**Kick-off memo: double bass drum pedal**

Our dealers keep losing fast players who want two beaters on one drum. We will build a top-of-range double pedal: two footboards and two beaters, with the left foot's unit standing on the floor to the left, turned about 45 degrees. Plan for 3,000 sets a year.

**It must fit**
- Bass drum hoops 6 to 12 mm thick, without marking them.
- Standard beater rods of 6 to 6.35 mm.
- The 5.5 mm square drum key. Every player setting works with that key or by hand, and the key travels on the pedal.

**Playing**
- Either foot plays its beater without moving the other.
- As delivered, the beater swings 45 to 60 degrees from rest to the drumhead and meets it within 5 degrees of upright.
- Toe force at full stroke is 30 to 90 N, adjustable.
- The distance between the units adjusts by at least 100 mm, and the heel position by at least 15 mm.
- Beater angle has no steps, and beater weight can be changed.

**Loads and duty**
- 500 N stamped on the ball of the foot with the beater held against the head.
- 600 N standing on the heel.
- 3 N m on any hand screw.
- 20 million strokes a foot. Indoor stages, dust, sweat and van transport.
- The left unit must not creep on carpet, and must also stand on bare floors.

**Mass and cost**
- 7 kg at most for the set.
- Works cost of 190 euro at most, with tooling spread over five years.

**Shop and suppliers**
We assemble, turn, mill and finish in house. Our regular suppliers cover forging, sand, pressure and investment casting, plastics and rubber, sheet metal, extrusion, springs, heat treatment, plating, woodwork, leather and textiles, and catalogue transmission parts.

# The design

**What one stamp does to the train**

The 500 N lands 168 mm from the heel hinge, and the pull on the toe acts at 302 mm. The toe therefore carries 500 × 168/302 = 280 N and the hinge about 220 N. The board sees 220 N × 0.168 m = 37 N m under the ball of the foot. With the pull on a 31 mm radius, the axle carries 280 × 0.031 = 8.7 N m. On the left, that torque has to cross the floor to the drum.

**Two beaters over one toe**

The main unit needs two separate axles in line, 185 mm above the floor. A middle post would be the obvious support for their inner ends. But only 11 mm is free between the right cam and the left beater holder, and the toe of the board, 38 mm wide, moves through the space below.

So each axle overhangs from one outer post, in a barrel with two 6900 ball bearings 29 mm apart. The cam hangs 42 mm inside the inner bearing, which takes 280 × 71/29 = 690 N. Bending in the 10 mm journal is 280 × 42/98 mm³ = 120 MPa, so the axles are 42CrMo4. Inboard of the barrel the axle is an 11 mm hexagon, which drives the cam hub and the beater sleeve. An 8 mm cross rod ties the posts together near the floor.

**Carrying the left foot across**

A sheathed cable is light and bends anywhere. Bent through 90 degrees with friction of 0.15, it loses 21% of the pull, and loses it again on the return, where only some 20 N is available at the toe. I choose a telescopic shaft with two universal joints.

As set out, the joints run at 26 and 18 degrees. Speed ripple is roughly the angle squared in radians: 0.20 and 0.10. With the forks in phase these subtract to about 10%; out of phase they would add to 30%. An index dot on each sliding bar shows the phase.

Two 12 mm steel bars slide in a 260 mm extruded aluminium tube, each held by two key bolts on a flat. The distance between joints runs from 303 to 433 mm. At full length each bar still has 29 mm in the tube, under both its bolts.

**Board, chain and cam**

A rigid link to an arm on the axle is cheaper than a chain. Over a 53 degree stroke, though, its lever falls to cos 26.5° = 89% at both ends. A chain on a round cam keeps 31 mm throughout and lets the player exchange the cam segment. The chain is a bought 04C-2 and travels 31 × 0.93 = 29 mm. The felt travels about five times as far.

The board is a hollow aluminium die casting. Its two ribs are deepest under the ball of the foot, where the bending peaks. It hinges on two 686 bearings 62 mm apart.

The chain's end fittings bend at every stroke. The toe link has only 4 mm of height and sees about 90 MPa at its screw hole, so it is investment-cast 42CrMo4. The anchor on the hub has room for 9 mm and is drawn in cheaper zinc. Its eye runs into the face with a 4 mm radius, for an estimated 65 MPa, still to be tested. Handbooks give die-cast zinc only about 50 MPa in long fatigue, so a stronger anchor, with a thicker eye or in the toe link's steel, has to be worked out.

**Bringing the beater back**

An extension spring stands outside each main post and pulls on an 18 mm crank that rests at its lowest point. At 53 degrees it is stretched 13 mm. At 2.1 N/mm that is 27 N on a 16 mm lever, or 14 N at the chain; the coils' initial tension brings this to an estimated 20 N. The tension screw stretches the spring up to 18 mm more.

The left spring also returns the shaft and the remote board, so the remote needs no spring set.

**Holding hoop and carpet**

A thumbscrew straight above the hoop would sit beyond the toe of the board, close to the drum and hard to reach from the seat. Instead a rocking jaw pivots on the cross rod. A cam lifts its tail, pushed by a wing screw that comes out at the right of the board. Rubber pads face the hoop on both sides.

The remote has no hoop to grip. It stands on rubber pads, and two hand-turned spikes reach 7 mm below them on carpet. Wound up to the working position, their points stand only 0.3 mm above a bare floor; two more turns lift them another 1.6 mm.

**Settings without steps**

Holder and crank are slit rings, each clamped on a 20 mm sleeve by one key bolt. Splines would hold more firmly, but only in steps. The heel drops two pegs into one of three pairs of holes, 10 mm apart. Its screw has a square head in a well 11 mm wide, 3 mm deeper than an M5 socket cap head would need, so that the 9.5 mm key goes round it and the player's heel clears it. Each beater takes four key-headed steel screws as weights, 17 g in all. A moulded clip on the remote holds the key.

**What 3,000 a year and 190 euro decide**

A post milled from bar starts as 0.43 kg of aluminium, mostly turned to chips, 9,000 times a year. Die casting needs a tool, draft and even walls, but then only boring, drilling and tapping. One post casting serves all three places, and one pierced and embossed steel base serves both units. The bases are 3 mm steel: cheap to stamp, and about 1 kg each at floor level, which helps the remote to stay put.

- Boards, heels, hubs, holders, cranks and clamp bodies are die-cast aluminium. Chain anchors, stop collars, spring links, spring eyes and hand nuts are zinc.
- Axles, sleeves, cross pins and joint forks are turned steel. Barrels and ring nuts are turned aluminium.
- Cam segments and beater heads are moulded glass-filled nylon, with cores that keep the walls even.

**Bought in**

Bearings, chain, key bolts, dowels, lined bushes, clinch nuts and screws are catalogue parts. Their seats follow standard sizes.

**Order of assembly**

1. Build the clamp on the main base and put in the cross rod.
2. Build each main post on the bench with barrel, bearings, axle, sleeves, holder and crank, the right one also with its cam, then screw it down from below.
3. Fit the spring lugs, the right board on its heel, its chain, the springs and the beaters. The upper hook pin is pressed with an anvil behind the link's inner leg, so that the force does not cross the fork.
4. Build the joints on their bars, slide these into the tube, and fix the near yoke to the left axle.
5. Build the remote on its own base and fix the far yoke to its axle last.

**Against the brief**

- Hoops of 6 to 12 mm: met; the pads open to 12.3 mm at their lowest edge. Grip and hoop marking: to be tested.
- Beater rods: met; the bore is 6.5 mm.
- Independent beaters: met; each has its own axle, with 11 mm free between the right cam and the left holder.
- Swing of 45 to 60 degrees: met, at 53. The beater rests 50 degrees behind upright and meets the head about 3 past; a rest at 60 would make it 63.
- Within 5 degrees of upright: met, at about 3 past. The holder's arm carries the rod 38 mm from the axle. At 18 mm the beater would meet the head about 10 past; the 20 mm between, 152 mm above the axle, are 7.5 degrees. The felt's edge is rounded for the rest.
- Toe force of 30 to 90 N: missed at the delivered setting, at about 20 N. Some 9 mm more tension meets 30 N at this swing, but the range ends near 40 N, short of 90. A stronger, longer spring has to be worked out, and room for it too: at full tension the spring eye already meets the lock nut.
- Unit distance: met, 130 mm. Heel: met, 20 mm.
- Stepless beater angle and changeable weight: met.
- Key or hand only: missed in part. Heel screws, collar screws and weights have square heads, as hexagon sockets would need a second tool. The cam screw needs an offset screwdriver; a cam fixing within the key's reach has to be worked out.
- Key carried on the pedal: met.
- 500 N, 600 N and 3 N m: to be tested.
- 20 million strokes: missed by the sums for the spring at full tension and for the zinc chain anchor, otherwise to be tested. The spring hooks are the first suspects, at an estimated 980 MPa at full tension and 1,220 with the crank also set 30 degrees on. Handbooks allow such hooks about 900 MPa for ten million strokes, so the new spring, which must last twice as many, has to stay well below that at every setting. Bearing shields are the only seals against dust.
- Dust, sweat and van transport: to be tested; the chain is only blackened, and the ground pins are bare.
- Creep on carpet: to be tested. Bare floors: to be tested, as the pads give under load and the raised points clear the floor by only 0.3 mm, or about 2 mm after two more turns.
- 7 kg: not shown. The 6.0 kg is a budget; the masses of the pieces have to be added up from the model.
- 190 euro: not costed. Parts, labour and tooling over five years have to be added up before release. The shared post and base, the die castings and the catalogue parts serve it.

Gating and solidification of the castings must still be proven.

The model that follows doesn't have the new return spring, the new cam fixing and the stronger chain anchor yet. Its release waits for all three.

design.py (build123d, millimetres) builds the pieces and their assembly, and ends with product, the parts list, where each made piece names the folder of its shop programs. Its other words: bodies: what moves as one, the first standing still; joins: how the copies of a body hold; joints: a tree, each at 0 in the pose drawn; loops: pins that close a linkage; followers: pushed along until they touch; springs: their two ends; order: each copy with the way it comes from, and how far; show: about six seconds of the product at work; bends: pressed aside as the other moves; digs: goes into the ground; carries: the load of its use; yearly: how many are made in a year; spec: the ratings, loads, sizes and flows of such a product. Part 1 of 3:

FILE: design.py
"""Double bass drum pedal. In each unit x runs along the axle, y toward the drum, z up from the floor."""
import math
from functools import cache

from build123d import *


# Layout
PAD, SHEET = 3, 3
DECK = PAD + SHEET
AXLE_Z = 185
HINGE_Y, HINGE_Z, BOARD_ANGLE = -268, 17, 17.5
REMOTE_AT, REMOTE_ANGLE = (-470, -212, 0), 44
REST_ANGLE = STROKE = 50  # the beater rests so far behind upright
OVERSWING = 8  # past upright: 3 to the head of a level drum, and 5 to dent it
FOOT_LOAD = 500  # N on the traction plate, with the beater buried in the drumhead
DRAFT, CORE_DRAFT, WALL = 1.5, 3, 3
PITCH = {4: 0.7, 5: 0.8, 6: 1}

# Base and pads
BASE_HALF, BASE_FRONT, BASE_KINK, BASE_END, BASE_END_HALF = 67.5, 64, -52, -335, 33
BASE_PLAN = [(BASE_END_HALF, BASE_END, 12), (BASE_HALF, BASE_KINK, 60), (BASE_HALF, BASE_FRONT, 8)]
RIB_H = 2.5
RIBS = [(0, -18, 112, 7, 3), (0, -146, 22, 192, 10)]  # middle, size and corner of each flat top
FOOT_SCREWS, FRONT_SCREW = (-2, 26), (22.5, 33)
CLAMP_AT, CLAMP_ANGLE, CLAMP_SCREWS = (44, -48), -30, (0, -16)
CLIP_AT = (-CLAMP_AT[0], CLAMP_AT[1])
SCREW_HOLE, SINK = 6.6, 11.2  # for ISO 10642 M5
HEEL_SCREW, HEEL_STEP, PEG_X, PEG_HOLE, HEEL_SLOT = -23, 10, 18, 5.5, 8  # three heel positions
HEEL_PAD_END, FRONT_PAD_START, TREAD = -270, 38, 4

# Posts, support and cross rod
POST_X, POST_W, POCKET, EYE_R, EYE_D = 59.5, 15, 4.5, 17.5, 28
FOOT_REAR, FOOT_FRONT, FOOT_BOSS = -10, 34, 16.5
KNEE, KNEE_R, KNEE_RECESS = (22, 107), 14.5, 11.5
KNEE_FRONT = KNEE[0] + KNEE_R - 0.5
LEG = [(FOOT_REAR, DECK - 1), (FOOT_FRONT, DECK - 1), (32.5, KNEE[1]), (11, AXLE_Z), (-10, AXLE_Z), (12, KNEE[1])]
TIE_Y, TIE_Z, TIE_D, TIE_L = 13, 31, 8, 2 * POST_X - POST_W
SUPPORT = [LEG[0], LEG[1], (33.5, 15, 4), (26, 29, 8), (22, 43, 10), (3, 43, 14), (FOOT_REAR, 29, 8)]
CAP_D, CAP_H = 15, 4
LUG_Z, LUG_H, LUG_R, LUG_PLATE = 42, 8, 8, 4
LUG_SCREW = LUG_Z - TIE_Z

# Barrel and axles
BARREL_X, BARREL_D, BARREL_HEAD, BARREL_L, BARREL_FLATS, BARREL_THREAD = 38, 35, 14, 36, 32, 27
FLATS_TURN = 52
BEARING = (10, 22, 6)  # 6900; two in each barrel
NUT_H = BARREL_L - BARREL_HEAD - POST_W
HEX, SHOULDER_X, JOURNAL_L, STUB_D, STUB_L, FLAT = 11, BARREL_X + 1, 54, 7, 10, 0.8
JOURNAL_R = BEARING[0] / 2 - 0.005  # g6, ground: it slides through the bearings
SLEEVE_D, SLIT = 20, 2

# Cam and chain
HUB_W, HUB_BOSS, SEAT, SEAT_ANGLE, SET_ANGLE = 22, 9.5, 22, 155, 240
CAM_R, CAM_FLANGE, CAM_SPAN, CAM_PIN, CHANNEL, TONGUE = 31, 32, (-22, 104), (16, -5), 15, 10
LINK, PLATE_H, PLATE_T, CHAIN_PIN, ROLLER, CHAIN_W, ROW = 6.35, 6, 0.75, 2.3, 3.3, 14.3, 3.2  # ISO 606 04C-2
WRAPPED, HANGING, FLEX_PIN = 12, 11, 9
MIDDLE_PLATE, MIDDLE_SLOT = 1.5, 1.9  # between the two strands, and its room in each end fitting
EYE_W, ANCHOR_W, ANCHOR_H, ANCHOR_SEAT, ANCHOR_LIP = 11, 14, 9, 3.5, 12
ANCHOR_BLEND = 4  # each stroke bends the anchor's eye, so it runs smoothly into the face

# Footboard, from its hinge
TOP, RIM, BEVEL, SKIN, BOARD_L = 6.5, -1, 3.5, 2.5, 297
BOARD_EDGE = [(33.5, 9.5), (34, 45), (36.5, 79), (39, 105), (42, 135), (43.5, 170), (40.5, 205), (32, 230), (19.5, 256), (19, BOARD_L)]
BOARD_FACE = [(31.5, 14), (31.5, 45), (27, 79), (32.5, 105), (38, 135), (40.5, 170), (38.5, 205), (30.5, 230), (18, 256), (17.5, BOARD_L - 2)]
KNUCKLE_W, KNUCKLE_H, KNUCKLE_END, HINGE_D = 34, 5.5, -5.5, 6
HINGE_SCREW_X, HINGE_BOSS = 9, 8.5  # set screws under the knuckle hold the two pins
BOARD_RIB = [(0, -5), (40, -5), (110, -11.5), (195, -11.5), (232, -5), (BOARD_L, -5)]  # deepest under the ball of the foot
GROOVE = (28, 106, 3.2, 1.6)  # from, to, half width at the ends and in the waist
GRIP_T, GRIP_SUNK = 3, 2.5
GRIP = [(0, 117), (15, 124), (26.5, 135), (32, 168), (34.5, 204), (20, 216), (0, 220)]
GRIP_SCREWS = [(0, 125.5), (-27.5, 199.5), (27.5, 199.5)]
STOP_Y, STOP_H, STOP_SEAT, TOE_SCREW_Y, TOE_PIN_Y, TOE_LINK_H = 275, 17, 4, 290, 302, 4
HEEL_HALF, HEEL_R, NOTCH, HEEL_SEAT = 34, 8, 18.5, 11
HEEL_PLAN = [(22, -55, 5), (28.5, -47, 10), (32.5, -6.5)]
HEEL_CHEEKS = [(HEEL_HALF, -9, 1.5), (HEEL_HALF, 9.5, 2), (NOTCH, 9.5, 1.5), (NOTCH, -7.5, 1)]
HEEL_POCKET = [(20, -50, 5), (25, -45, 5), (29, -8.5, 2), (22, -8.5, 1), (22, -11, 1)]
HINGE_BEARING, HINGE_BEARING_X, HINGE_LIP = (6, 13, 5), 28.5, 10.5  # 686; its seat and lip

# Beater
HOLDER_X, HOLDER_W, RING_R, ROD_OFFSET, HOLDER_TOP, ROD_BOLT, EAR, EAR_BOLT = 29, 14, 14, 38, 25.5, 19, 10, -17
ROD_D, ROD_L, HEAD_AT = 6.35, 178, 166
COLLAR_H = 10
HEAD_D, HEAD_CAP, HEAD_L, HEAD_FRONT, HEAD_REAR, WEIGHT_AT, HEAD_DRAFT = 32, 4, 29, 10, 12, 6, 1
FELT_W, FELT_L, FELT_T, FELT_EDGE, DOME_R = 33, 25, 12, 4, 20
DAMPER_D, DAMPER_L, HEAD_PIN, HEAD_PIN_Z = 8.8, 23, 2, -3.5  # the head floats on a rubber core; a loose pin keeps it captive

# Return spring
CRANK_X, CRANK_W, CRANK_R, CRANK_BOLT, CRANK_EAR, FORK = 85, 16, 18, 15.5, 8, 6
CRANK_RING, CRANK_TIP, FORK_ROOF, CRANK_SET = 13, 9, 12, 30
HANGER_L, HANGER_NECK, HOOK_PIN, HOOK_SLOT, HOOK_ROOF = 19, 11.5, 3, 3, 4
EYE_Z, EYE_DISC, EYE_PIN = 73, 8, 14
WIRE, SPRING_D, SPRING_COILS, SPRING_FREE = 1.7, 13.5, 25, 61
HOOK_LOW = EYE_Z + EYE_PIN - (HOOK_PIN + WIRE) / 2
HOOK_HIGH = AXLE_Z - CRANK_R - HANGER_L + (HOOK_PIN + WIRE) / 2
TENSION_SCREW = 52  # at full tension its end still clears the latch
KNOB_R, KNOB_H, KNOB_TEETH = 10, 9, 22
FLUTE, SCALLOP = (0.8, 0.8), (2, 0.4)  # radius and depth: the lock nut's grip, and the shallow teeth that the latch clicks over
LATCH_D, LATCH_BEND, LATCH_FREE = 1.5, 2, 3  # its tip is bent so many degrees further than it sits
LATCH_Y = KNOB_R - SCALLOP[1] + LATCH_D / 2
LATCH = [(0, -4.5, 0), (0, -LATCH_Y, 0), (0, -LATCH_Y, -25), (-9, 0, -37), (0, LATCH_Y, -25), (0, LATCH_Y, 0), (0, 4.5, 0)]

# Link shaft
JOINT_X, YOKE_D, YOKE_L, YOKE_BOLT, BLOCK, EAR_W, EAR_R, THROAT, CROSS_PIN = 115, 17, 21, 16, 10, 9.2, 4, 9, 5
FORK_GAP, EAR_ROOT = BLOCK + 0.1, 1.5  # each stroke bends the ears, so their roots are rounded
YOKE_BUSH, BAR_BUSH = (3, 4.5, 3), (4, 5.5, 3)  # bore, outside and length of the wrapped bushes in the ears
BAR_D, BAR_L, BAR_FLAT = 12, 95, 5  # the bars' length inside the tube
TUBE_L, TUBE_R, TUBE_TOP, RIDGE, TUBE_BOLTS = 260, 8.75, 12.5, 12, (7, 23)

JAW_W, JAW_HUB, HOOP_Z, NOSE_Z, TAIL_Z, JAW_TOP, JAW_END, JAW_SPRING_Y = 24, 45, 14, 27, 20, 40.5, 62, 33
JAW_PAD, JAW_PAD_AT, JAW_PAD_SUNK, JAW_GAP, NOSE_ANGLE = (16, 14, 3), (22, 53), 1, 13, 6  # the upper pad lies flat on a hoop 9 thick
LEVER_PIN, LEVER_HEEL, LEVER_HEEL_R, LEVER_NOSE, LEVER_W = (-14, 30), (-11, 18.5), 4, -41, 6
WING_SLOPE, WING_AT, WING_SPAN, WING_STUD = 13, 40, 23, 50  # the screw runs downhill, so that the clamp stays below the footboard
JAW_SPRING = dict(wire=0.8, outer=8, active_coils=5, free_length=17, fitted_length=NOSE_Z - HOOP_Z)

# Spike plate and drum key
PLATE_HALF, PLATE_REAR, PLATE_BEND, PLATE_ANGLE, PLATE_FLANGE, SPIKE_X, SPIKE_AT = 48, 22, 62, 35, 21, 35, 11
SPIKE_LIFT, SPIKE_TRAVEL = 14, 9  # screwed down, the points stand 7 below the pads
CLINCH = {5: (6.4, 8.7, 2), 6: (8.7, 11, 4)}  # self-clinching nuts: hole, body, height
SPIKE_SPRING = dict(wire=0.8, outer=10, active_coils=3, free_length=16.5, fitted_length=SPIKE_LIFT)
KEY_Y, KEY_Z, KEY_T, KEY_L, KEY_D, HANDLE_D, HANDLE_L = -36, 14, 22, 50, 9.5, 8, 48
NECK_D, NECK_END = 7, 18.5  # the handle where the clip holds it
KEY_SQUARE = 5.5  # the standard square of drum tension rods and key bolts
KEY_HEX, KEY_HEX_L = 2.97, 4  # an ISO 2936 key of 3, for the M5 countersunk screws

UP, DOWN = (Align.CENTER, Align.CENTER, Align.MIN), (Align.CENTER, Align.CENTER, Align.MAX)
SIDE = Plane.YZ


def polar(r, degrees):
    return Vector(r, 0).rotate(Axis.Z, degrees)


def mirrored(half):
    return half + [(-x, *rest) for x, *rest in reversed(half) if x]


def outline(points):
    """A polygon; a third number rounds that corner."""
    with BuildSketch() as shape:
        Polygon(*[p[:2] for p in points], align=None)
        for x, y, *radius in points:
            if radius:
                fillet(shape.vertices().sort_by_distance((x, y, 0))[0], radius[0])
    return shape.sketch


def turned(profile):
    """Revolves points (r, z) about z; a third number is the radius of the arc that ends there."""
    with BuildPart() as part:
        with BuildSketch(Plane.XZ):
            with BuildLine():
                for a, b in zip(profile, profile[1:] + profile[:1]):
                    RadiusArc(a[:2], b[:2], -b[2]) if len(b) > 2 else Line(a[:2], b[:2])
            make_face()
        revolve(axis=Axis.Z)
    return part.part


def hole(at, along, d, depth, **finish):
    return dict(at=tuple(at), along=tuple(along), d=d, depth=depth, **finish)


def tapped(at, along, size, depth, **finish):
    return hole(at, along, size - PITCH[size], depth + 3 * PITCH[size], tap=size, tap_depth=depth, **finish)


def drilled(blank, holes):
    with BuildPart() as part:
        add(blank)
        for h in holes:
            r, mouth = h.get("ream", h["d"]) / 2, h.get("countersink", 0) / 2
            with Locations(Plane(h["at"], z_dir=h["along"])):
                add(turned([(0, 0), (r, 0), (r, h["depth"]), (0, h["depth"] + 0.6 * r)]), mode=Mode.SUBTRACT)
                if "tap" in h:
                    Cylinder(h["tap"] / 2, h["tap_depth"], align=UP, mode=Mode.SUBTRACT)
                if mouth:
                    Cone(mouth, 0, mouth, align=UP, mode=Mode.SUBTRACT)
    return part.part


def core(at, along, d, depth, draft=DRAFT):
    """The tapered pin that leaves a hole in a casting or moulding."""
    return Solid.make_cone(d / 2, d / 2 - depth * math.tan(math.radians(draft)), depth, Plane(at, z_dir=along))


def blend(builder, axis, *levels, radius=0.8):
    """Rounds the corners of the pocket floors that lie at these levels."""
    floors = [f for f in builder.faces().filter_by(axis) if any(abs(f.center().dot(axis.direction) - at) < 0.01 for at in levels)]
    fillet([e for f in floors for e in f.edges()], radius)


def cores_through(y, z, d, width):
    return [core((s * width / 2, y, z), (-s, 0, 0), d, width / 2, CORE_DRAFT) for s in (1, -1)]


# ---- Bases

BASE_SCREWS = [*[(s * POST_X, y) for s in (1, -1) for y in FOOT_SCREWS], *[(s * FRONT_SCREW[0], FRONT_SCREW[1]) for s in (1, -1)],
               *[tuple(Vector(CLAMP_AT) + polar(x, CLAMP_ANGLE))[:2] for x in CLAMP_SCREWS], CLIP_AT]
PEG_HOLES = [(s * PEG_X, HINGE_Y + HEEL_SCREW + k * HEEL_STEP) for s in (1, -1) for k in (-1, 0, 1)]
BASE_SINKS = [hole((x, y, 0), (0, 0, 1), SCREW_HOLE, SHEET + 1, countersink=SINK) for x, y in BASE_SCREWS]


def make_base():
    with BuildPart() as base:
        with BuildSketch():
            add(outline(mirrored(BASE_PLAN)))
            with Locations(*PEG_HOLES):
                Circle(PEG_HOLE / 2, mode=Mode.SUBTRACT)
            with Locations((0, HINGE_Y + HEEL_SCREW)):
                SlotCenterToCenter(2 * HEEL_STEP + 4, HEEL_SLOT, rotation=90, mode=Mode.SUBTRACT)
        extrude(amount=SHEET)
        for z, mode in ((SHEET, Mode.ADD), (0, Mode.SUBTRACT)):
            for x, y, w, l, r in RIBS:
                with BuildSketch(Plane((x, y, z))):
                    RectangleRounded(w + 2 * RIB_H, l + 2 * RIB_H, r + RIB_H)
                extrude(amount=RIB_H, taper=45, mode=mode)
    return drilled(base.part, BASE_SINKS)


def ribbed_pad(start, end):
    with BuildPart() as pad:
        with BuildSketch():
            add(outline(mirrored(BASE_PLAN)))
            with Locations((0, (start + end) / 2)):
                Rectangle(3 * BASE_HALF, end - start, mode=Mode.INTERSECT)
        extrude(amount=PAD)
        with BuildSketch(SIDE):
            with Locations(*[(y, 0) for y in range(start + TREAD, end - 2, TREAD)]):
                Polygon((-1.2, 0), (1.2, 0), (0, 1.2), align=None)
        extrude(amount=BASE_HALF + 1, both=True, mode=Mode.SUBTRACT)
    return pad.part


def make_front_pad():
    return ribbed_pad(FRONT_PAD_START, BASE_FRONT)


def make_heel_pad():
    with BuildPart() as pad:
        add(ribbed_pad(BASE_END, HEEL_PAD_END + 4))
        with BuildSketch(Plane((0, HINGE_Y + HEEL_SCREW, 0))):  # room for the heel nut
            SlotCenterToCenter(2 * HEEL_STEP, 17, rotation=90)
        extrude(amount=PAD, mode=Mode.SUBTRACT)
    return pad.part


# ---- Posts

FOOT_CORES = [core((0, y, DECK), (0, 0, 1), 3.8, 12) for y in FOOT_SCREWS]
FOOT_HOLES = [tapped((0, y, DECK), (0, 0, 1), 5, 14.5, countersink=6) for y in FOOT_SCREWS]
TIE_HOLE = hole((POST_W / 2, TIE_Y, TIE_Z), (-1, 0, 0), 5.5, POST_W + 1)
POST_HOLES = [*FOOT_HOLES, TIE_HOLE, tapped((POST_W / 2, TIE_Y, LUG_Z + LUG_SCREW), (-1, 0, 0), 5, POST_W + 2)]


@cache
def post_casting():
    rounds = ((0, AXLE_Z), EYE_R), (KNEE, KNEE_R)
    with BuildPart() as post:
        with BuildSketch(SIDE) as side:
            Polygon(*LEG, align=None)
            for at, r in rounds:
                with Locations(at):
                    Circle(r)
            fillet([v for v in side.vertices() if abs(abs(v.Y - KNEE[1]) - 10) < 5], 5)
            fillet([v for v in side.vertices() if AXLE_Z - EYE_R < v.Y < AXLE_Z - 5], 10)
            with Locations((KNEE_FRONT + 1, KNEE[1])):  # a land for the gate
                Rectangle(2, KNEE_R, mode=Mode.SUBTRACT)
        extrude(amount=POST_W / 2, both=True, taper=DRAFT)
        split(bisect_by=Plane.XY.offset(DECK))
        for s in (1, -1):
            with BuildSketch(SIDE.offset(s * POST_W / 2)) as pocket:
                Polygon(*LEG, align=None)
                offset(amount=-WALL - 0.5, kind=Kind.INTERSECTION)
                for at, r in rounds:
                    with Locations(at):
                        Circle(r, mode=Mode.SUBTRACT)
                with Locations((FOOT_SCREWS[0] - 5, DECK), (FOOT_SCREWS[1] + 5, DECK)):
                    Rectangle(19, 2 * FOOT_BOSS, mode=Mode.SUBTRACT)
                fillet(pocket.vertices(), 1.2)
                with Locations(KNEE):
                    Circle(KNEE_RECESS)
            extrude(amount=-s * POCKET, taper=4, mode=Mode.SUBTRACT)
        with BuildSketch(SIDE):  # bosses for the cross rod and the spring lug
            with Locations((TIE_Y, TIE_Z), (TIE_Y, LUG_Z + LUG_SCREW)):
                Circle(6)
        extrude(amount=POST_W / 2, both=True, taper=4)
        blend(post, Axis.X, POST_W / 2 - POCKET, POCKET - POST_W / 2)
        add([*FOOT_CORES, *cores_through(0, AXLE_Z, EYE_D - 1, POST_W), *cores_through(TIE_Y, TIE_Z, 5, POST_W),
             *cores_through(TIE_Y, LUG_Z + LUG_SCREW, 3.8, POST_W)], mode=Mode.SUBTRACT)
    return post.part


def make_post():
    with BuildPart() as post:
        add(drilled(post_casting(), POST_HOLES))
        with Locations(Plane((0, 0, AXLE_Z), z_dir=(1, 0, 0))):
            Hole(EYE_D / 2)
    return post.part


@cache
def support_casting():
    with BuildPart() as support:
        with BuildSketch(SIDE):
            add(outline(SUPPORT))
        extrude(amount=POST_W / 2, both=True, taper=DRAFT)
        split(bisect_by=Plane.XY.offset(DECK))
        fillet([e for e in support.faces().sort_by(Axis.X)[0].edges() if e.center().Z > DECK + 1], 1.5)
        with BuildSketch(SIDE.offset(POST_W / 2)):  # cored from the inner side
            add(outline([(-6.5, 25, 1.2), (3, 25, 1.2), (3, 9.5, 1.2), (21, 9.5, 1.2), (21, 24, 1.2), (23.5, 25, 1), (19.5, 39.5, 6), (5, 39.5, 10), (-6.5, 28, 2)]))
        extrude(amount=WALL - POST_W, taper=CORE_DRAFT, mode=Mode.SUBTRACT)
        add(core((WALL - POST_W / 2, TIE_Y, TIE_Z), (1, 0, 0), 12, POST_W - WALL, CORE_DRAFT))
        blend(support, Axis.X, WALL - POST_W / 2)
        add([*FOOT_CORES, *cores_through(TIE_Y, TIE_Z, 5, POST_W)], mode=Mode.SUBTRACT)
    return support.part


def make_support():
    return drilled(support_casting(), [*FOOT_HOLES, TIE_HOLE])


TIE_PROFILE = [(0, 0), (TIE_D / 2 - 0.3, 0), (TIE_D / 2, 0.3), (TIE_D / 2, TIE_L - 0.3), (TIE_D / 2 - 0.3, TIE_L), (0, TIE_L)]
TIE_ENDS = [tapped((0, 0, z), (0, 0, way), 5, 13) for z, way in ((0, 1), (TIE_L, -1))]


def make_cross_rod():
    return drilled(turned(TIE_PROFILE), TIE_ENDS)


CAP_PROFILE = [(2.75, 0), (CAP_D / 2, 0), (CAP_D / 2, CAP_H - 0.8), (CAP_D / 2 - 0.8, CAP_H), (SINK / 2, CAP_H), (2.75, CAP_H + 2.75 - SINK / 2)]


def make_rod_cap():
    return turned(CAP_PROFILE)


LUG_REACH = CRANK_X - POST_X - POST_W / 2
LUG_HOLES = [*[hole((LUG_PLATE + 0.2, TIE_Y, s * LUG_SCREW), (-1, 0, 0), 5.5, LUG_PLATE + 1, countersink=SINK + 0.4) for s in (1, -1)],
             hole((LUG_REACH, 0, LUG_H / 2), (0, 0, -1), 6.4, LUG_H + 1), *[hole((LUG_REACH, s * LUG_R, 0), (0, -s, 0), 1.7, LUG_R - 2) for s in (1, -1)]]


@cache
def lug_casting():
    with BuildPart() as lug:
        with BuildSketch(SIDE):
            add(outline([(TIE_Y + 7.5, 0), (TIE_Y + 7, LUG_SCREW + 7, 5), (TIE_Y - 7, LUG_SCREW + 7, 5), (TIE_Y - 7.5, 0),
                         (TIE_Y - 7, -LUG_SCREW - 7, 5), (TIE_Y + 7, -LUG_SCREW - 7, 5)]))
        extrude(amount=LUG_PLATE + 0.2)
        for s in (1, -1):
            split(bisect_by=Plane((LUG_PLATE + 0.2, 0, 0), z_dir=(-1, 0, -s * math.tan(math.radians(1)))))
        with BuildSketch():
            Polygon((1, TIE_Y + 6), (1, TIE_Y - 6), (LUG_REACH - 4, -5), (LUG_REACH + 4, 5), align=None)
            with Locations((LUG_REACH, 0)):
                Circle(LUG_R)
        extrude(amount=LUG_H / 2, both=True, taper=2)
        add([core((LUG_REACH, 0, s * LUG_H / 2), (0, 0, -s), 5.6, LUG_H / 2, 4) for s in (1, -1)], mode=Mode.SUBTRACT)
    return lug.part


def make_spring_lug():
    return drilled(lug_casting(), LUG_HOLES)


# ---- Barrels, axles and sleeves

RELIEF = (BARREL_THREAD / 2 - 0.8, BARREL_L - NUT_H - 1.5, BARREL_L - NUT_H + 1)  # radius, from, to

BARREL_OUTSIDE = [(BARREL_D / 2 - 1.2, 0), (BARREL_D / 2, 1.2), (BARREL_D / 2, BARREL_HEAD), (EYE_D / 2 - 0.02, BARREL_HEAD), (EYE_D / 2 - 0.02, RELIEF[1]),
                  RELIEF[:2], RELIEF[::2], (BARREL_THREAD / 2, RELIEF[2]), (BARREL_THREAD / 2, BARREL_L - 0.7), (BARREL_THREAD / 2 - 0.7, BARREL_L)]
SEAT_R, BARREL_BORE = BEARING[1] / 2 - 0.005, 19

BARREL_INSIDE = [(SEAT_R + 0.3, BARREL_L), (SEAT_R, BARREL_L - 0.3), (SEAT_R, BARREL_L - BEARING[2]), (BARREL_BORE / 2, BARREL_L - BEARING[2]),
                 (BARREL_BORE / 2, 1 + BEARING[2]), (SEAT_R, 1 + BEARING[2]), (SEAT_R, 1.3), (SEAT_R + 0.3, 1), (14, 1), (14, 0)]
RING_NUT_PROFILE = [(BARREL_THREAD / 2, 0), (BARREL_D / 2, 0), (BARREL_D / 2, NUT_H - 2), (BARREL_D / 2 - 2, NUT_H), (BARREL_THREAD / 2, NUT_H)]


def with_flats(profile):
    with BuildPart() as part:
        add(turned(profile))
        Box(2 * BARREL_D, BARREL_FLATS, 2 * BARREL_L, mode=Mode.INTERSECT)
    return part.part


def make_barrel():
    return with_flats(BARREL_OUTSIDE + BARREL_INSIDE)


def make_ring_nut():
    return with_flats(RING_NUT_PROFILE)


AXLE_END = JOURNAL_L + STUB_L
AXLE_PROFILE = [(0, 0), (JOURNAL_R, 0), (JOURNAL_R, JOURNAL_L - 0.5), (JOURNAL_R - 0.5, JOURNAL_L), (STUB_D / 2 - 0.02, JOURNAL_L),
                (STUB_D / 2 - 0.02, AXLE_END - 0.6), (STUB_D / 2 - 0.62, AXLE_END), (0, AXLE_END)]
JOURNAL_FLAT, STUB_FLAT = BEARING[0] / 2 - FLAT, STUB_D / 2 - FLAT
AXLE_FLATS = [(0, CRANK_X - SHOULDER_X, 8, JOURNAL_FLAT),  # turn, middle, length, height: one for each screw that drives
              *[(turn, JOINT_X - YOKE_BOLT - SHOULDER_X + 1, 9, STUB_FLAT) for turn in (0, -90)]]
LONG_HEX, SHORT_HEX = SHOULDER_X + HUB_W / 2, SHOULDER_X - HOLDER_X + HOLDER_W / 2


def axle(hexagon):
    with BuildPart() as part:
        with BuildSketch():
            RegularPolygon(HEX / 2, 6, major_radius=False, rotation=30)
        extrude(amount=-hexagon)
        add(turned(AXLE_PROFILE))
        for turn, z, length, height in AXLE_FLATS:
            with Locations(Rot(0, 0, turn) * Pos(0, height + 1, z)):
                Box(HEX, 2, length, mode=Mode.SUBTRACT)
    return part.part


def make_long_axle():
    return axle(LONG_HEX)


def make_short_axle():
    return axle(SHORT_HEX)


CRANK_SLEEVE_L = SHOULDER_X + JOURNAL_L - BARREL_X - BARREL_L
CRANK_SLEEVE = [(5.01, 0), (6.75, 0), (6.75, 1), (11.5, 1), (11.5, CRANK_SLEEVE_L - CRANK_W), (SLEEVE_D / 2 - 0.02, CRANK_SLEEVE_L - CRANK_W),
                (SLEEVE_D / 2 - 0.02, CRANK_SLEEVE_L - 0.5), (SLEEVE_D / 2 - 0.52, CRANK_SLEEVE_L), (5.01, CRANK_SLEEVE_L)]
HOLDER_SLEEVE = [(HEX / 2, 0), (12, 0), (12, 1.5), (SLEEVE_D / 2 - 0.02, 1.5), (SLEEVE_D / 2 - 0.02, HOLDER_W + 1), (SLEEVE_D / 2 - 0.52, HOLDER_W + 1.5), (HEX / 2, HOLDER_W + 1.5)]
CRANK_SLEEVE_HOLE = tapped((0, SLEEVE_D / 2, CRANK_SLEEVE_L - CRANK_W / 2), (0, -1, 0), 4, 7)
HOLDER_SLEEVE_HOLE = tapped((SLEEVE_D / 2, 0, HOLDER_W / 2 + 1.5), (-1, 0, 0), 4, 7)
HEX_BORE = HEX + 0.1


def make_crank_sleeve():
    return drilled(turned(CRANK_SLEEVE), [CRANK_SLEEVE_HOLE])


def make_holder_sleeve():  # its seat is knurled
    with BuildPart() as sleeve:
        add(drilled(turned(HOLDER_SLEEVE), [HOLDER_SLEEVE_HOLE]))
        with BuildSketch():
            RegularPolygon(HEX_BORE / 2, 6, major_radius=False, rotation=30)
        extrude(amount=2 * HOLDER_W, mode=Mode.SUBTRACT)
    return sleeve.part


# ---- Cam and chain; points are (y, z) from the axle

def radial(r, degrees):
    """A plane that faces away from the axle."""
    way = SIDE.from_local_coords(polar(1, degrees))
    return Plane(way * r, x_dir=(1, 0, 0), z_dir=way)


def on_seat(along, above=0):
    return tuple(polar(SEAT + above, SEAT_ANGLE) + polar(along, SEAT_ANGLE - 90))[:2]


def chain_pins():
    """From the anchor, round the cam and straight down to the toe."""
    toe = Vector(HINGE_Y, HINGE_Z - AXLE_Z) + Vector(TOE_PIN_Y, TOP).rotate(Axis.Z, BOARD_ANGLE)
    leaves = math.degrees(math.atan2(toe.Y, toe.X) + math.acos((CAM_R**2 + toe.length**2 - (HANGING * LINK) ** 2) / (2 * CAM_R * toe.length)))
    step = 2 * math.degrees(math.asin(LINK / 2 / CAM_R))
    pins = [polar(CAM_R, leaves + k * step) for k in range(WRAPPED, -1, -1)]
    return pins + [pins[-1] + (toe - pins[-1]) * (k / HANGING) for k in range(1, HANGING + 1)]


PINS = chain_pins()
SEAT_PLANE = radial(SEAT, SEAT_ANGLE)
ANCHOR_EYE = SEAT_PLANE.to_local_coords(SIDE.from_local_coords(PINS[0]))
HUB = [(-6, -11.5, 8), (22, -11.5, 2), (22, 3, 1.5), (2, 3), (2, 25, 1.5), (-11, 25, 3), (*on_seat(12, 0.4), 2), (*on_seat(-13, 0.4), 2)]
HUB_CORE = core(SEAT_PLANE.origin, -SEAT_PLANE.z_dir, 4.6, 12)
HUB_HOLES = [hole((-HUB_W / 2, 0, 0), (1, 0, 0), HEX, HUB_W + 1), hole((-HUB_W / 2, *CAM_PIN), (1, 0, 0), 4.2, HUB_W / 2 + 1),
             tapped(SEAT_PLANE.origin, -SEAT_PLANE.z_dir, 6, 19.5), tapped(radial(14, SET_ANGLE).origin, -radial(14, SET_ANGLE).z_dir, 5, 10.5)]


def hub_side():
    with BuildSketch() as side:
        add(outline(HUB))
        Circle(HUB_BOSS)
    return side.sketch


@cache
def hub_casting():
    with BuildPart() as hub:
        with BuildSketch(SIDE):
            add(hub_side())
        extrude(amount=HUB_W / 2, both=True, taper=DRAFT)
        split(bisect_by=SEAT_PLANE, keep=Keep.BOTTOM)
        for s in (1, -1):
            split(bisect_by=Plane((s * HUB_W / 2, -12, 0), z_dir=(-4 * s, 1, 0)))
        chamfer([e for e in hub.faces().sort_by(Axis.X)[0].edges()], 0.6)
        with BuildSketch(SIDE.offset(HUB_W / 2)):  # room for the segment's tongue
            add(outline([(10.5, -14), (25, -14), (25, 5), (10.5, 5)]))
        extrude(amount=-HUB_W / 2, taper=CORE_DRAFT, mode=Mode.SUBTRACT)
        with BuildSketch(SIDE.offset(HUB_W / 2)):  # cored
            add(outline([(-1, 9, 1.2), (-1, 22, 1.2), (-10, 22, 1.2), (*on_seat(4.5, -3), 1.2), (*on_seat(4.5, -13.5), 1.2)]))
            add(outline([(*on_seat(-4.5, -3), 1.2), (*on_seat(-10.5, -3), 1.2), (*on_seat(-9.5, -16), 1.2), (*on_seat(-4.5, -14), 1.2)]))
            with Locations((9.6, -6.3)):
                RectangleRounded(5.5, 5, 1.2)
        extrude(amount=5 - HUB_W, taper=2, mode=Mode.SUBTRACT)
        blend(hub, Axis.X, 5 - HUB_W / 2, radius=0.55)
        add([HUB_CORE, *cores_through(0, 0, HEX - 0.5, HUB_W), core((-HUB_W / 2, *CAM_PIN), (1, 0, 0), 3.8, HUB_W / 2)], mode=Mode.SUBTRACT)
    return hub.part


def make_cam_hub():
    with BuildPart() as hub:
        add(drilled(hub_casting(), HUB_HOLES))
        with BuildSketch(SIDE):
            RegularPolygon(HEX_BORE / 2, 6, major_radius=False, rotation=30)
        extrude(amount=HUB_W, both=True, mode=Mode.SUBTRACT)
    return hub.part


def cam_channel():
    bed = CAM_R - PLATE_H / 2
    return SIDE * turned([(bed, -CHANNEL / 2), (bed + 8, -CHANNEL / 2 - 0.4), (bed + 8, CHANNEL / 2 + 0.4), (bed, CHANNEL / 2)])


SEGMENT_HOLE = tapped((0, *CAM_PIN), (1, 0, 0), 4, TONGUE + 2)


@cache
def segment_moulding():
    with BuildPart() as segment:
        with BuildSketch(SIDE):
            Circle(CAM_FLANGE)
            Polygon((0, 0), *[tuple(polar(2 * CAM_FLANGE, a))[:2] for a in (CAM_SPAN[0], sum(CAM_SPAN) / 2, CAM_SPAN[1])], align=None, mode=Mode.INTERSECT)
        extrude(amount=HUB_W / 2, both=True, taper=1)
        with BuildSketch(SIDE):
            add(hub_side())
        extrude(amount=HUB_W / 2, both=True, taper=-1, mode=Mode.SUBTRACT)
        add(cam_channel(), mode=Mode.SUBTRACT)
        for s in (1, -1):
            with BuildSketch(SIDE.offset(s * HUB_W / 2)) as pocket:
                Circle(CAM_R - 6)
                Circle(HUB_BOSS + 2.5, mode=Mode.SUBTRACT)
                with Locations((4.5, 5.5)):
                    Rectangle(CAM_R, CAM_R, align=Align.MIN, mode=Mode.INTERSECT)
                fillet(pocket.vertices(), 1)
            extrude(amount=-s * (HUB_W - WALL) / 2, taper=1, mode=Mode.SUBTRACT)
            blend(segment, Axis.X, s * WALL / 2)
        with BuildSketch(SIDE):  # the tongue that the slotted screw holds
            with Locations(CAM_PIN):
                Circle(4.2)
                Rectangle(8, 3, align=(Align.MIN, Align.CENTER))
        extrude(amount=TONGUE, taper=1)
        add(core((TONGUE, *CAM_PIN), (-1, 0, 0), 3, TONGUE, 0.6), mode=Mode.SUBTRACT)
    return segment.part


def make_cam_segment():
    return drilled(segment_moulding(), [SEGMENT_HOLE])


ANCHOR_HOLE = hole((-EYE_W / 2, ANCHOR_EYE.Y, ANCHOR_EYE.Z), (1, 0, 0), CHAIN_PIN + 0.1, EYE_W + 1)


def middle_slot(y, z):
    """Room for the middle plate of the connecting link whose pin lies there."""
    with BuildPart() as slot:
        with Locations((0, y - PLATE_H / 2 - 0.4, z)):
            Box(MIDDLE_SLOT, 2 * PLATE_H, 2 * PLATE_H, align=(Align.CENTER, Align.MIN, Align.CENTER))
    return slot.part


@cache
def anchor_casting():
    with BuildPart() as anchor:
        for amount in (-ANCHOR_LIP - ANCHOR_EYE.Z, ANCHOR_H - ANCHOR_EYE.Z):
            with BuildSketch(Plane((0, -5, ANCHOR_EYE.Z))):
                RectangleRounded(ANCHOR_W, 23, 1.5)
            extrude(amount=amount, taper=DRAFT)
        with BuildSketch(SIDE):  # leaves a lip that wraps round the hub's corner
            add(outline([(-13.2, 0, 0.8), (-13.6, -ANCHOR_LIP - 1), (8, -ANCHOR_LIP - 1), (8, 0)]))
        extrude(amount=ANCHOR_W, both=True, mode=Mode.SUBTRACT)
        with BuildSketch(SIDE) as eye:
            with Locations((ANCHOR_EYE.Y - 1.3, ANCHOR_EYE.Z)):
                SlotCenterToCenter(2.6, PLATE_H - 0.4)
            with Locations((0, ANCHOR_H)):
                Rectangle(ANCHOR_EYE.Y, 2, align=(Align.MIN, Align.MAX))
            fillet(eye.vertices().sort_by_distance((ANCHOR_EYE.Y / 2, ANCHOR_H, 0))[0], ANCHOR_BLEND)
        extrude(amount=EYE_W / 2, both=True)
        add([core((0, 0, ANCHOR_H + 3), (0, 0, -1), 11.5, ANCHOR_H + 3 - ANCHOR_SEAT, 2), core((0, -10, ANCHOR_H), (0, 0, -1), 4.5, 6, 2)], mode=Mode.SUBTRACT)
        blend(anchor, Axis.Z, ANCHOR_SEAT, ANCHOR_H - 6, radius=0.4)
        add([core((0, 0, 0), (0, 0, 1), 6.7, ANCHOR_SEAT, 2), middle_slot(ANCHOR_EYE.Y, ANCHOR_EYE.Z)], mode=Mode.SUBTRACT)
    return anchor.part


def make_chain_anchor():
    return drilled(anchor_casting(), [ANCHOR_HOLE])


@cache
def chain_link(inner):
    plates = [(s * ROW + t * 2, PLATE_T) for s in (1, -1) for t in (1, -1)] if inner else [(-6.05, PLATE_T), (0, MIDDLE_PLATE), (6.05, PLATE_T)]
    with BuildPart() as link:
        for z, thickness in plates:
            with BuildSketch(Plane.XY.offset(z)):
                SlotCenterToCenter(LINK, PLATE_H)
                with Locations((0, 5.2), (0, -5.2)):
                    Circle(3.1, mode=Mode.SUBTRACT)
            extrude(amount=thickness / 2, both=True)
        with Locations(*[(s * LINK / 2, 0, z) for s in (1, -1) for z in ((ROW, -ROW) if inner else (0,))]):
            Cylinder(ROLLER / 2, 4) if inner else Cylinder(CHAIN_PIN / 2, CHAIN_W)
    return link.part


def chain(first, last):
    """Links first to last of the bought chain; the even ones are outer links, and carry the pins."""
    with BuildPart() as links:
        add([SIDE * Location((a + b) / 2, math.degrees(math.atan2(b.Y - a.Y, b.X - a.X))) * chain_link(k % 2)
             for k, (a, b) in enumerate(zip(PINS, PINS[1:])) if first <= k < last], clean=False)
        if first % 2:
            add(SIDE * Pos(PINS[first]) * pin(CHAIN_PIN + 0.08, -CHAIN_W, CHAIN_W), mode=Mode.SUBTRACT, clean=False)
    return links.part


def make_chain_wrap():
    return chain(0, FLEX_PIN)


def make_chain_run():
    return chain(FLEX_PIN, len(PINS) - 1)


# ---- Footboard and heel

def board_plan(edge, z, inset=0):
    """The outline at height z: two curves a side, which meet in the waist."""
    right = [Vector(x - inset, min(max(y, edge[0][1] + inset), edge[-1][1] - inset), z) for x, y in edge]
    left = [Vector(-p.X, p.Y, z) for p in right]
    curves = [e for p in (right, left) for e in (Edge.make_spline(p[:3]), Edge.make_spline(p[2:-1]), Edge.make_line(*p[-2:]))]
    return Face(Wire([*curves, Edge.make_line(right[0], left[0]), Edge.make_line(right[-1], left[-1])]))


def grip_plan(gap=0):
    points = [Vector(p) + (Vector(p) - Vector(0, GRIP[3][1])).normalized() * gap for p in GRIP]
    with BuildSketch() as plan:
        with BuildLine():
            for k in (0, 2):
                ThreePointArc(*points[k:k + 3])
            mirror(about=Plane.YZ)
            ThreePointArc(points[4], points[6], (-points[4].X, points[4].Y))
        make_face()
        fillet(plan.vertices(), 5)
    return plan.sketch


BOARD_SCREWS = [*[(x, y, TOP - GRIP_SUNK) for x, y in GRIP_SCREWS], (0, STOP_Y, TOP), (0, TOE_SCREW_Y, TOP)]
KNUCKLE_CORES = [core((s * KNUCKLE_W / 2, 0, 0), (-s, 0, 0), HINGE_D - 0.6, 15.5) for s in (1, -1)]
BOARD_HOLES = [*[tapped(at, (0, 0, -1), 4, 13) for at in BOARD_SCREWS], hole((KNUCKLE_W / 2, 0, 0), (-1, 0, 0), HINGE_D - 0.2, KNUCKLE_W + 2, ream=HINGE_D),
               *[hole((s * HINGE_SCREW_X, 0, -HINGE_BOSS), (0, 0, 1), 3.3, 9, tap=4, tap_depth=7.8) for s in (1, -1)]]


def board_ribs():
    with BuildPart() as ribs:
        with BuildSketch(Plane.XY.offset(SKIN)):
            with Locations((-10.5, 149), (10.5, 149)):
                RectangleRounded(4.5, 282, 1.5)
        extrude(amount=-15, taper=CORE_DRAFT)
        with BuildSketch(SIDE):
            Polygon(*BOARD_RIB, (BOARD_L, TOP), (0, TOP), align=None)
        extrude(amount=KNUCKLE_W, both=True, mode=Mode.INTERSECT)
    return ribs.part


@cache
def board_casting():
    start, end, wide, waist = GROOVE
    with BuildPart() as board:
        loft([board_plan(BOARD_EDGE, RIM), board_plan(BOARD_EDGE, BEVEL, 0.2), board_plan(BOARD_FACE, TOP)], ruled=True)
        for amount in (KNUCKLE_H - RIM, -KNUCKLE_H - RIM):
            with BuildSketch(Plane((0, KNUCKLE_END, RIM))):
                RectangleRounded(KNUCKLE_W, 20, 1, align=(Align.CENTER, Align.MIN))
            extrude(amount=amount, taper=2)
        with BuildSketch(Plane((0, BOARD_L - 17, RIM))):
            RectangleRounded(37, 33, 2)
        extrude(amount=-KNUCKLE_H - RIM, taper=4)
        loft([board_plan(BOARD_EDGE, -KNUCKLE_H - 1, 3.5), board_plan(BOARD_EDGE, TOP - GRIP_SUNK - SKIN + 0.5, 4.2)], ruled=True, mode=Mode.SUBTRACT)  # hollow underside
        with BuildSketch(Plane.XY.offset(-KNUCKLE_H - 1)):
            with Locations((0, 8)):
                RectangleRounded(KNUCKLE_W - 16, 5.5, 1.5)
        extrude(amount=KNUCKLE_H + 2.5, taper=4, mode=Mode.SUBTRACT)
        add([core((s * HINGE_SCREW_X, 0, -KNUCKLE_H), (0, 0, -1), 8.5, HINGE_BOSS - KNUCKLE_H, CORE_DRAFT) for s in (1, -1)])
        add(board_ribs())
        with BuildSketch(Plane.XY.offset(SKIN)):  # screw bosses
            with Locations(*[at[:2] for at in BOARD_SCREWS]):
                Circle(4.2)
        extrude(amount=-SKIN - KNUCKLE_H + 0.5, taper=CORE_DRAFT)
        blend(board, Axis.Z, TOP - GRIP_SUNK - SKIN + 0.5)
        with BuildSketch(Plane.XY.offset(TOP)):
            add(grip_plan(0.5))
        extrude(amount=-GRIP_SUNK, mode=Mode.SUBTRACT)
        with BuildSketch(Plane.XY.offset(TOP)):
            with BuildLine():
                ThreePointArc((wide, start), (waist, (start + end) / 2), (wide, end))
                Line((wide, end), (-wide, end))
                ThreePointArc((-wide, end), (-waist, (start + end) / 2), (-wide, start))
                Line((-wide, start), (wide, start))
            make_face()
        extrude(amount=-1.5, taper=20, mode=Mode.SUBTRACT)
        with BuildSketch(Plane((0, BOARD_L + 2, RIM))):
            RectangleRounded(16, 8, 1.5)
        extrude(amount=TOP - RIM, both=True, taper=-2, mode=Mode.SUBTRACT)
        add([*KNUCKLE_CORES, *[core((x, y, 0.5 - KNUCKLE_H), (0, 0, 1), 3, 6.5, 2) for x, y, z in BOARD_SCREWS]], mode=Mode.SUBTRACT)
    return board.part


def make_footboard():
    return drilled(board_casting(), BOARD_HOLES)


def make_traction_plate():
    with BuildPart() as plate:
        with BuildSketch():
            add(grip_plan())
        extrude(amount=GRIP_T)
        with Locations(*[(x, y, GRIP_T) for x, y in GRIP_SCREWS]):
            CounterSinkHole(2.25, 4.5, counter_sink_angle=90)
    return plate.part


def make_toe_stop():
    with BuildPart() as stop:
        for z, half, rear, front in ((0, 14, -10, 7.5), (2, 13.9, -9.9, 7.4), (7, 13, -9.6, 6.5), (STOP_H, 11, -9, -2)):
            with BuildSketch(Plane.XY.offset(z)):
                add(outline(mirrored([(0, rear - 1, 40), (half, rear, 1.5), (half - 1.5, front, 3)])))
        loft(ruled=True)
        with BuildSketch():  # cored
            with Locations((-8, -2.5), (8, -2.5)):
                RectangleRounded(5, 9, 1.5)
        extrude(amount=10, taper=4, mode=Mode.SUBTRACT)
        add([core((0, 0, STOP_H), (0, 0, -1), 8.8, STOP_H - STOP_SEAT, CORE_DRAFT), core((0, 0, 0), (0, 0, 1), 4.9, STOP_SEAT, CORE_DRAFT)], mode=Mode.SUBTRACT)
    return stop.part


TOE_REACH = TOE_PIN_Y - TOE_SCREW_Y
TOE_HOLE = hole((-EYE_W / 2, TOE_REACH, 0), (1, 0, 0), CHAIN_PIN + 0.1, EYE_W + 1)


@cache
def toe_link_casting():
    with BuildPart() as link:
        with BuildSketch():
            add(outline(mirrored([(9.5, -7, 1), (9.5, 4.5, 1.5), (EYE_W / 2, 7.5, 2), (EYE_W / 2, TOE_REACH + 3)])))
        extrude(amount=TOE_LINK_H, both=True)
        with BuildSketch(SIDE):
            Polygon((-8, 0), (TOE_REACH, 0), (TOE_REACH, 2.8), (6, TOE_LINK_H), (-8, TOE_LINK_H), align=None)
            with Locations((TOE_REACH, 0)):
                Circle(2.8)
        extrude(amount=EYE_W, both=True, mode=Mode.INTERSECT)
        add([core((0, 0, TOE_LINK_H), (0, 0, -1), 4.7, TOE_LINK_H, 2), middle_slot(TOE_REACH, 0)], mode=Mode.SUBTRACT)
    return link.part


def make_toe_link():
    return drilled(toe_link_casting(), [TOE_HOLE])


HEEL_CORES = [core((s * HEEL_HALF, 0, HINGE_Z), (-s, 0, 0), HINGE_BEARING[1] - 0.8, HEEL_HALF - HINGE_BEARING_X - 0.3)
              + core((s * (HINGE_BEARING_X + 1), 0, HINGE_Z), (-s, 0, 0), HINGE_LIP, HINGE_BEARING_X + 1.5 - NOTCH) for s in (1, -1)]
HEEL_BORE = HINGE_BEARING[1] - 0.01


def heel_side(lower=0):
    with BuildSketch() as side:
        with BuildLine():
            top = ThreePointArc((-60, 9.5 - lower), (-28, 19.8 - lower), (-1, HINGE_Z + HEEL_R - lower))
            nose = TangentArc(top @ 1, (HEEL_R, HINGE_Z + 0.5 - lower), tangent=top % 1)
            Polyline(nose @ 1, (HEEL_R + 0.6, 0), (-60, 0), top @ 0)
        make_face()
    return side.sketch


def heel_block(plan, draft, lower=0):
    with BuildPart() as block:
        with BuildSketch(Plane.XY.offset(DECK)):
            add(outline(mirrored(plan)))
        extrude(amount=20, taper=draft)
        with BuildSketch(SIDE):
            add(heel_side(lower))
        extrude(amount=HEEL_HALF + 1, both=True, mode=Mode.INTERSECT)
    return block.part


@cache
def heel_casting():
    bosses = [core((x, HEEL_SCREW, HINGE_Z + 5), (0, 0, -1), d, 20, CORE_DRAFT) for x, d in ((0, 17), (PEG_X, 8), (-PEG_X, 8))]
    with BuildPart() as heel:
        add(heel_block(HEEL_PLAN, DRAFT))
        crown = heel.faces().filter_by(GeomType.CYLINDER).sort_by(SortBy.AREA)[-1]
        chamfer([e for e in crown.edges() if e.center().Y < -20], 1.8)
        split(bisect_by=Plane.XZ.offset(8))
        add(heel_block(HEEL_CHEEKS, DRAFT))
        pocket = heel_block(HEEL_POCKET, CORE_DRAFT, WALL) - bosses
        add(pocket.fillet(0.7, pocket.faces().filter_by(GeomType.CYLINDER).sort_by(SortBy.AREA)[-1].edges()), mode=Mode.SUBTRACT)
        add([core((s * PEG_X, HEEL_SCREW, DECK), (0, 0, -1), PEG_HOLE - 0.5, SHEET - 0.3, 2) for s in (1, -1)])
        add([*HEEL_CORES, core((0, HEEL_SCREW, HINGE_Z + 6), (0, 0, -1), 11, HINGE_Z + 6 - HEEL_SEAT, 2),
             core((0, HEEL_SCREW, DECK), (0, 0, 1), 6, HEEL_SEAT - DECK, 2)], mode=Mode.SUBTRACT)
    return heel.part

def make_heel():
    with BuildPart() as heel:
        add(heel_casting())
        with Locations(*[Plane((s * HINGE_BEARING_X, 0, HINGE_Z), z_dir=(s, 0, 0)) for s in (1, -1)]):
            Cylinder(HEEL_BORE / 2, HEEL_HALF, align=UP, mode=Mode.SUBTRACT)
    return heel.part


HEEL_NUT_D, HEEL_NUT_FLANGE, HEEL_NUT_BOSS, HEEL_NUT_SQUARE = 15, 2.2, 2.6, HEEL_SLOT - 0.5
HEEL_NUT_HOLE = tapped((0, 0, HEEL_NUT_BOSS), (0, 0, -1), 5, 7)


def make_heel_nut():
    with BuildPart() as nut:
        Cylinder(HEEL_NUT_D / 2, HEEL_NUT_FLANGE, align=DOWN)
        Box(HEEL_NUT_SQUARE, HEEL_NUT_SQUARE, HEEL_NUT_BOSS, align=UP)
    return drilled(nut.part, [HEEL_NUT_HOLE])


PIN_NECK, PIN_SHANK, PIN_R = HEEL_HALF + 1 - HINGE_BEARING_X - HINGE_BEARING[2], 32, HINGE_D / 2 - 0.005  # g6: it slides through bearing and knuckle
HINGE_PIN = [(0, -PIN_SHANK), (PIN_R - 0.5, -PIN_SHANK), (PIN_R, 1 - PIN_SHANK), (PIN_R, 0), (4, 0), (4, PIN_NECK),
             (5.75, PIN_NECK), (5.75, PIN_NECK + 4.4), (5.15, PIN_NECK + 5), (0, PIN_NECK + 5)]


def make_hinge_pin():
    return turned(HINGE_PIN)


# ---- Beater

ROD_PLANE = Plane(radial(ROD_OFFSET, REST_ANGLE).origin, x_dir=(1, 0, 0), z_dir=radial(1, REST_ANGLE + 90).z_dir)
ROD_HOLE, ROD_BOSS = 6.5, 12  # takes standard beater rods of 6 to 6.35
ROD_MOUTH, BOLT_MOUTH = ROD_PLANE.from_local_coords((0, 0, HOLDER_TOP)), ROD_PLANE.from_local_coords((0, -ROD_BOSS, ROD_BOLT))
HOLDER_CORES = [core(ROD_MOUTH, -ROD_PLANE.z_dir, 6, 24, 1), core(BOLT_MOUTH, ROD_PLANE.y_dir, 4.6, 7)]
SLEEVE_BORE = dict(d=SLEEVE_D - 0.5, depth=CRANK_W + 3, ream=SLEEVE_D)


def pinch_holes(z, ear):
    return [hole((0, -ear, z), (0, 1, 0), 6.4, ear - 1), tapped((0, -ear, z), (0, 1, 0), 6, 2 * ear + 3)]


HOLDER_HOLES = [hole((HOLDER_W / 2, 0, 0), (-1, 0, 0), **SLEEVE_BORE), *pinch_holes(EAR_BOLT, EAR),
                hole(ROD_MOUTH, -ROD_PLANE.z_dir, ROD_HOLE, 38), hole(BOLT_MOUTH, ROD_PLANE.y_dir, 5, 12.8, tap=6, tap_depth=12.5)]


def slit_ring(side, width, way):
    """A clamp's casting: its side, cored for the sleeve and slit upward (1) or downward (-1)."""
    with BuildPart() as ring:
        with BuildSketch(SIDE):
            add(side)
            Circle(SLEEVE_D / 2 - 1, mode=Mode.SUBTRACT)
            with Locations((0, way * SLEEVE_D)):
                Rectangle(SLIT, 2 * SLEEVE_D, mode=Mode.SUBTRACT)
        extrude(amount=width / 2, both=True, taper=DRAFT)
    return ring.part


@cache
def holder_casting():
    with BuildSketch() as side:
        Circle(RING_R)
        add(outline([(-EAR, 0), (-EAR, EAR_BOLT - 8), (EAR, EAR_BOLT - 8), (EAR, 0)]))
        with Locations(Rot(0, 0, REST_ANGLE)):
            add(outline([(6, -7), (ROD_OFFSET + 6.5, -7, 3), (ROD_OFFSET + 6.5, HOLDER_TOP, 1), (ROD_OFFSET - ROD_BOSS, HOLDER_TOP, 3), (ROD_OFFSET - ROD_BOSS, 10, 3), (6, 10)]))
    with BuildPart() as holder:
        add(slit_ring(side.sketch, HOLDER_W, -1))
        with BuildSketch(Plane.XZ):
            add(outline(mirrored([(HOLDER_W / 2, EAR_BOLT - 7.8, HOLDER_W / 2 - 0.5), (HOLDER_W / 2, 2 * HOLDER_TOP)])))
        extrude(amount=2 * HOLDER_TOP, both=True, mode=Mode.INTERSECT)
        add([*HOLDER_CORES, *[core(ROD_PLANE.from_local_coords((HOLDER_W / 2, y, z)), (-1, 0, 0), d, 10) for y, z, d in ((-7.5, 11.5, 4.4), (-9, 1.5, 6), (-18.5, 1.5, 8))]], mode=Mode.SUBTRACT)
    return holder.part


def make_beater_holder():
    return drilled(holder_casting(), HOLDER_HOLES)


COLLAR_HOLES = [hole((0, 0, COLLAR_H / 2), (0, 0, -1), ROD_HOLE, COLLAR_H + 1), hole((0, -10, 0), (0, 1, 0), 5, 11.5, tap=6, tap_depth=10)]


@cache
def collar_casting():
    with BuildPart() as collar:
        with BuildSketch():
            RectangleRounded(13, 13, 1.5)
        extrude(amount=COLLAR_H / 2, both=True, taper=DRAFT)
        with BuildSketch(Plane.XZ):
            Circle(4.6)
        extrude(amount=10)
        add([core((0, 0, s * COLLAR_H / 2), (0, 0, -s), 6, COLLAR_H / 2, CORE_DRAFT) for s in (1, -1)], mode=Mode.SUBTRACT)
    return collar.part


def make_stop_collar():
    return drilled(collar_casting(), COLLAR_HOLES)


ROD_PROFILE = [(0, -ROD_L), (ROD_D / 2 - 0.6, -ROD_L), (ROD_D / 2, 0.6 - ROD_L), (ROD_D / 2, -0.6), (ROD_D / 2 - 0.6, 0), (0, 0)]
ROD_PIN_HOLE = hole((0, ROD_D / 2, HEAD_PIN_Z), (0, -1, 0), HEAD_PIN, ROD_D + 1)


def make_beater_rod():
    return drilled(turned(ROD_PROFILE), [ROD_PIN_HOLE])


def make_damper():
    with BuildPart() as damper:
        add(core((0, 0, 0), (0, 0, 1), DAMPER_D - 0.05, DAMPER_L, 0.5))
        Hole(ROD_D / 2 + 0.025)
    return damper.part


WEIGHTS = [(s * WEIGHT_AT, t * WEIGHT_AT) for s in (1, -1) for t in (1, -1)]
HEAD_HOLES = [*[tapped((x, y, HEAD_CAP), (0, 0, -1), 6, 14) for x, y in WEIGHTS], hole((0, HEAD_FRONT, HEAD_PIN_Z), (0, -1, 0), HEAD_PIN + 1.5, HEAD_FRONT + HEAD_REAR + 1)]


@cache
def head_moulding():
    wing = FELT_W / 2 + 0.2
    with BuildPart() as head:
        with BuildSketch():
            add(outline(mirrored([(wing, -HEAD_REAR), (wing, -14.5, 0.8), (wing + 4, -14, 2), (wing + 6.5, 0, 30), (wing + 4, 14, 2), (wing, 14.5, 0.8), (wing, HEAD_FRONT)])))
        extrude(amount=-HEAD_L, taper=HEAD_DRAFT)
        with BuildSketch():
            add(outline(mirrored([(wing + 2, -9, 2), (wing + 3.5, 0, 20), (wing + 2, 9, 2)])))
        extrude(amount=1.5, taper=30)
        add(turned([(0, 0), (HEAD_D / 2, 0), (HEAD_D / 2 - 0.1, HEAD_CAP - 1.5), (HEAD_D / 2 - 1.6, HEAD_CAP, 1.6), (0, HEAD_CAP)]))
        with BuildSketch(Plane.XY.offset(-HEAD_L)):  # cored
            with Locations((15, 0), (-15, 0)):
                RectangleRounded(8, 14, 2)
            with PolarLocations(10.25, 4):
                RectangleRounded(8, 3.2, 1.2)
        extrude(amount=HEAD_L - 1, taper=0.6, mode=Mode.SUBTRACT)
        add([core((0, 0, -HEAD_L), (0, 0, 1), DAMPER_D, HEAD_L + 1, 0.5),
             *[core((x, y, -HEAD_L), (0, 0, 1), 4.6, HEAD_L, 0.5) for x, y in WEIGHTS], *[core((x, y, HEAD_CAP), (0, 0, -1), 4.6, HEAD_CAP) for x, y in WEIGHTS]], mode=Mode.SUBTRACT)
    return head.part


def make_beater_head():
    return drilled(head_moulding(), HEAD_HOLES)
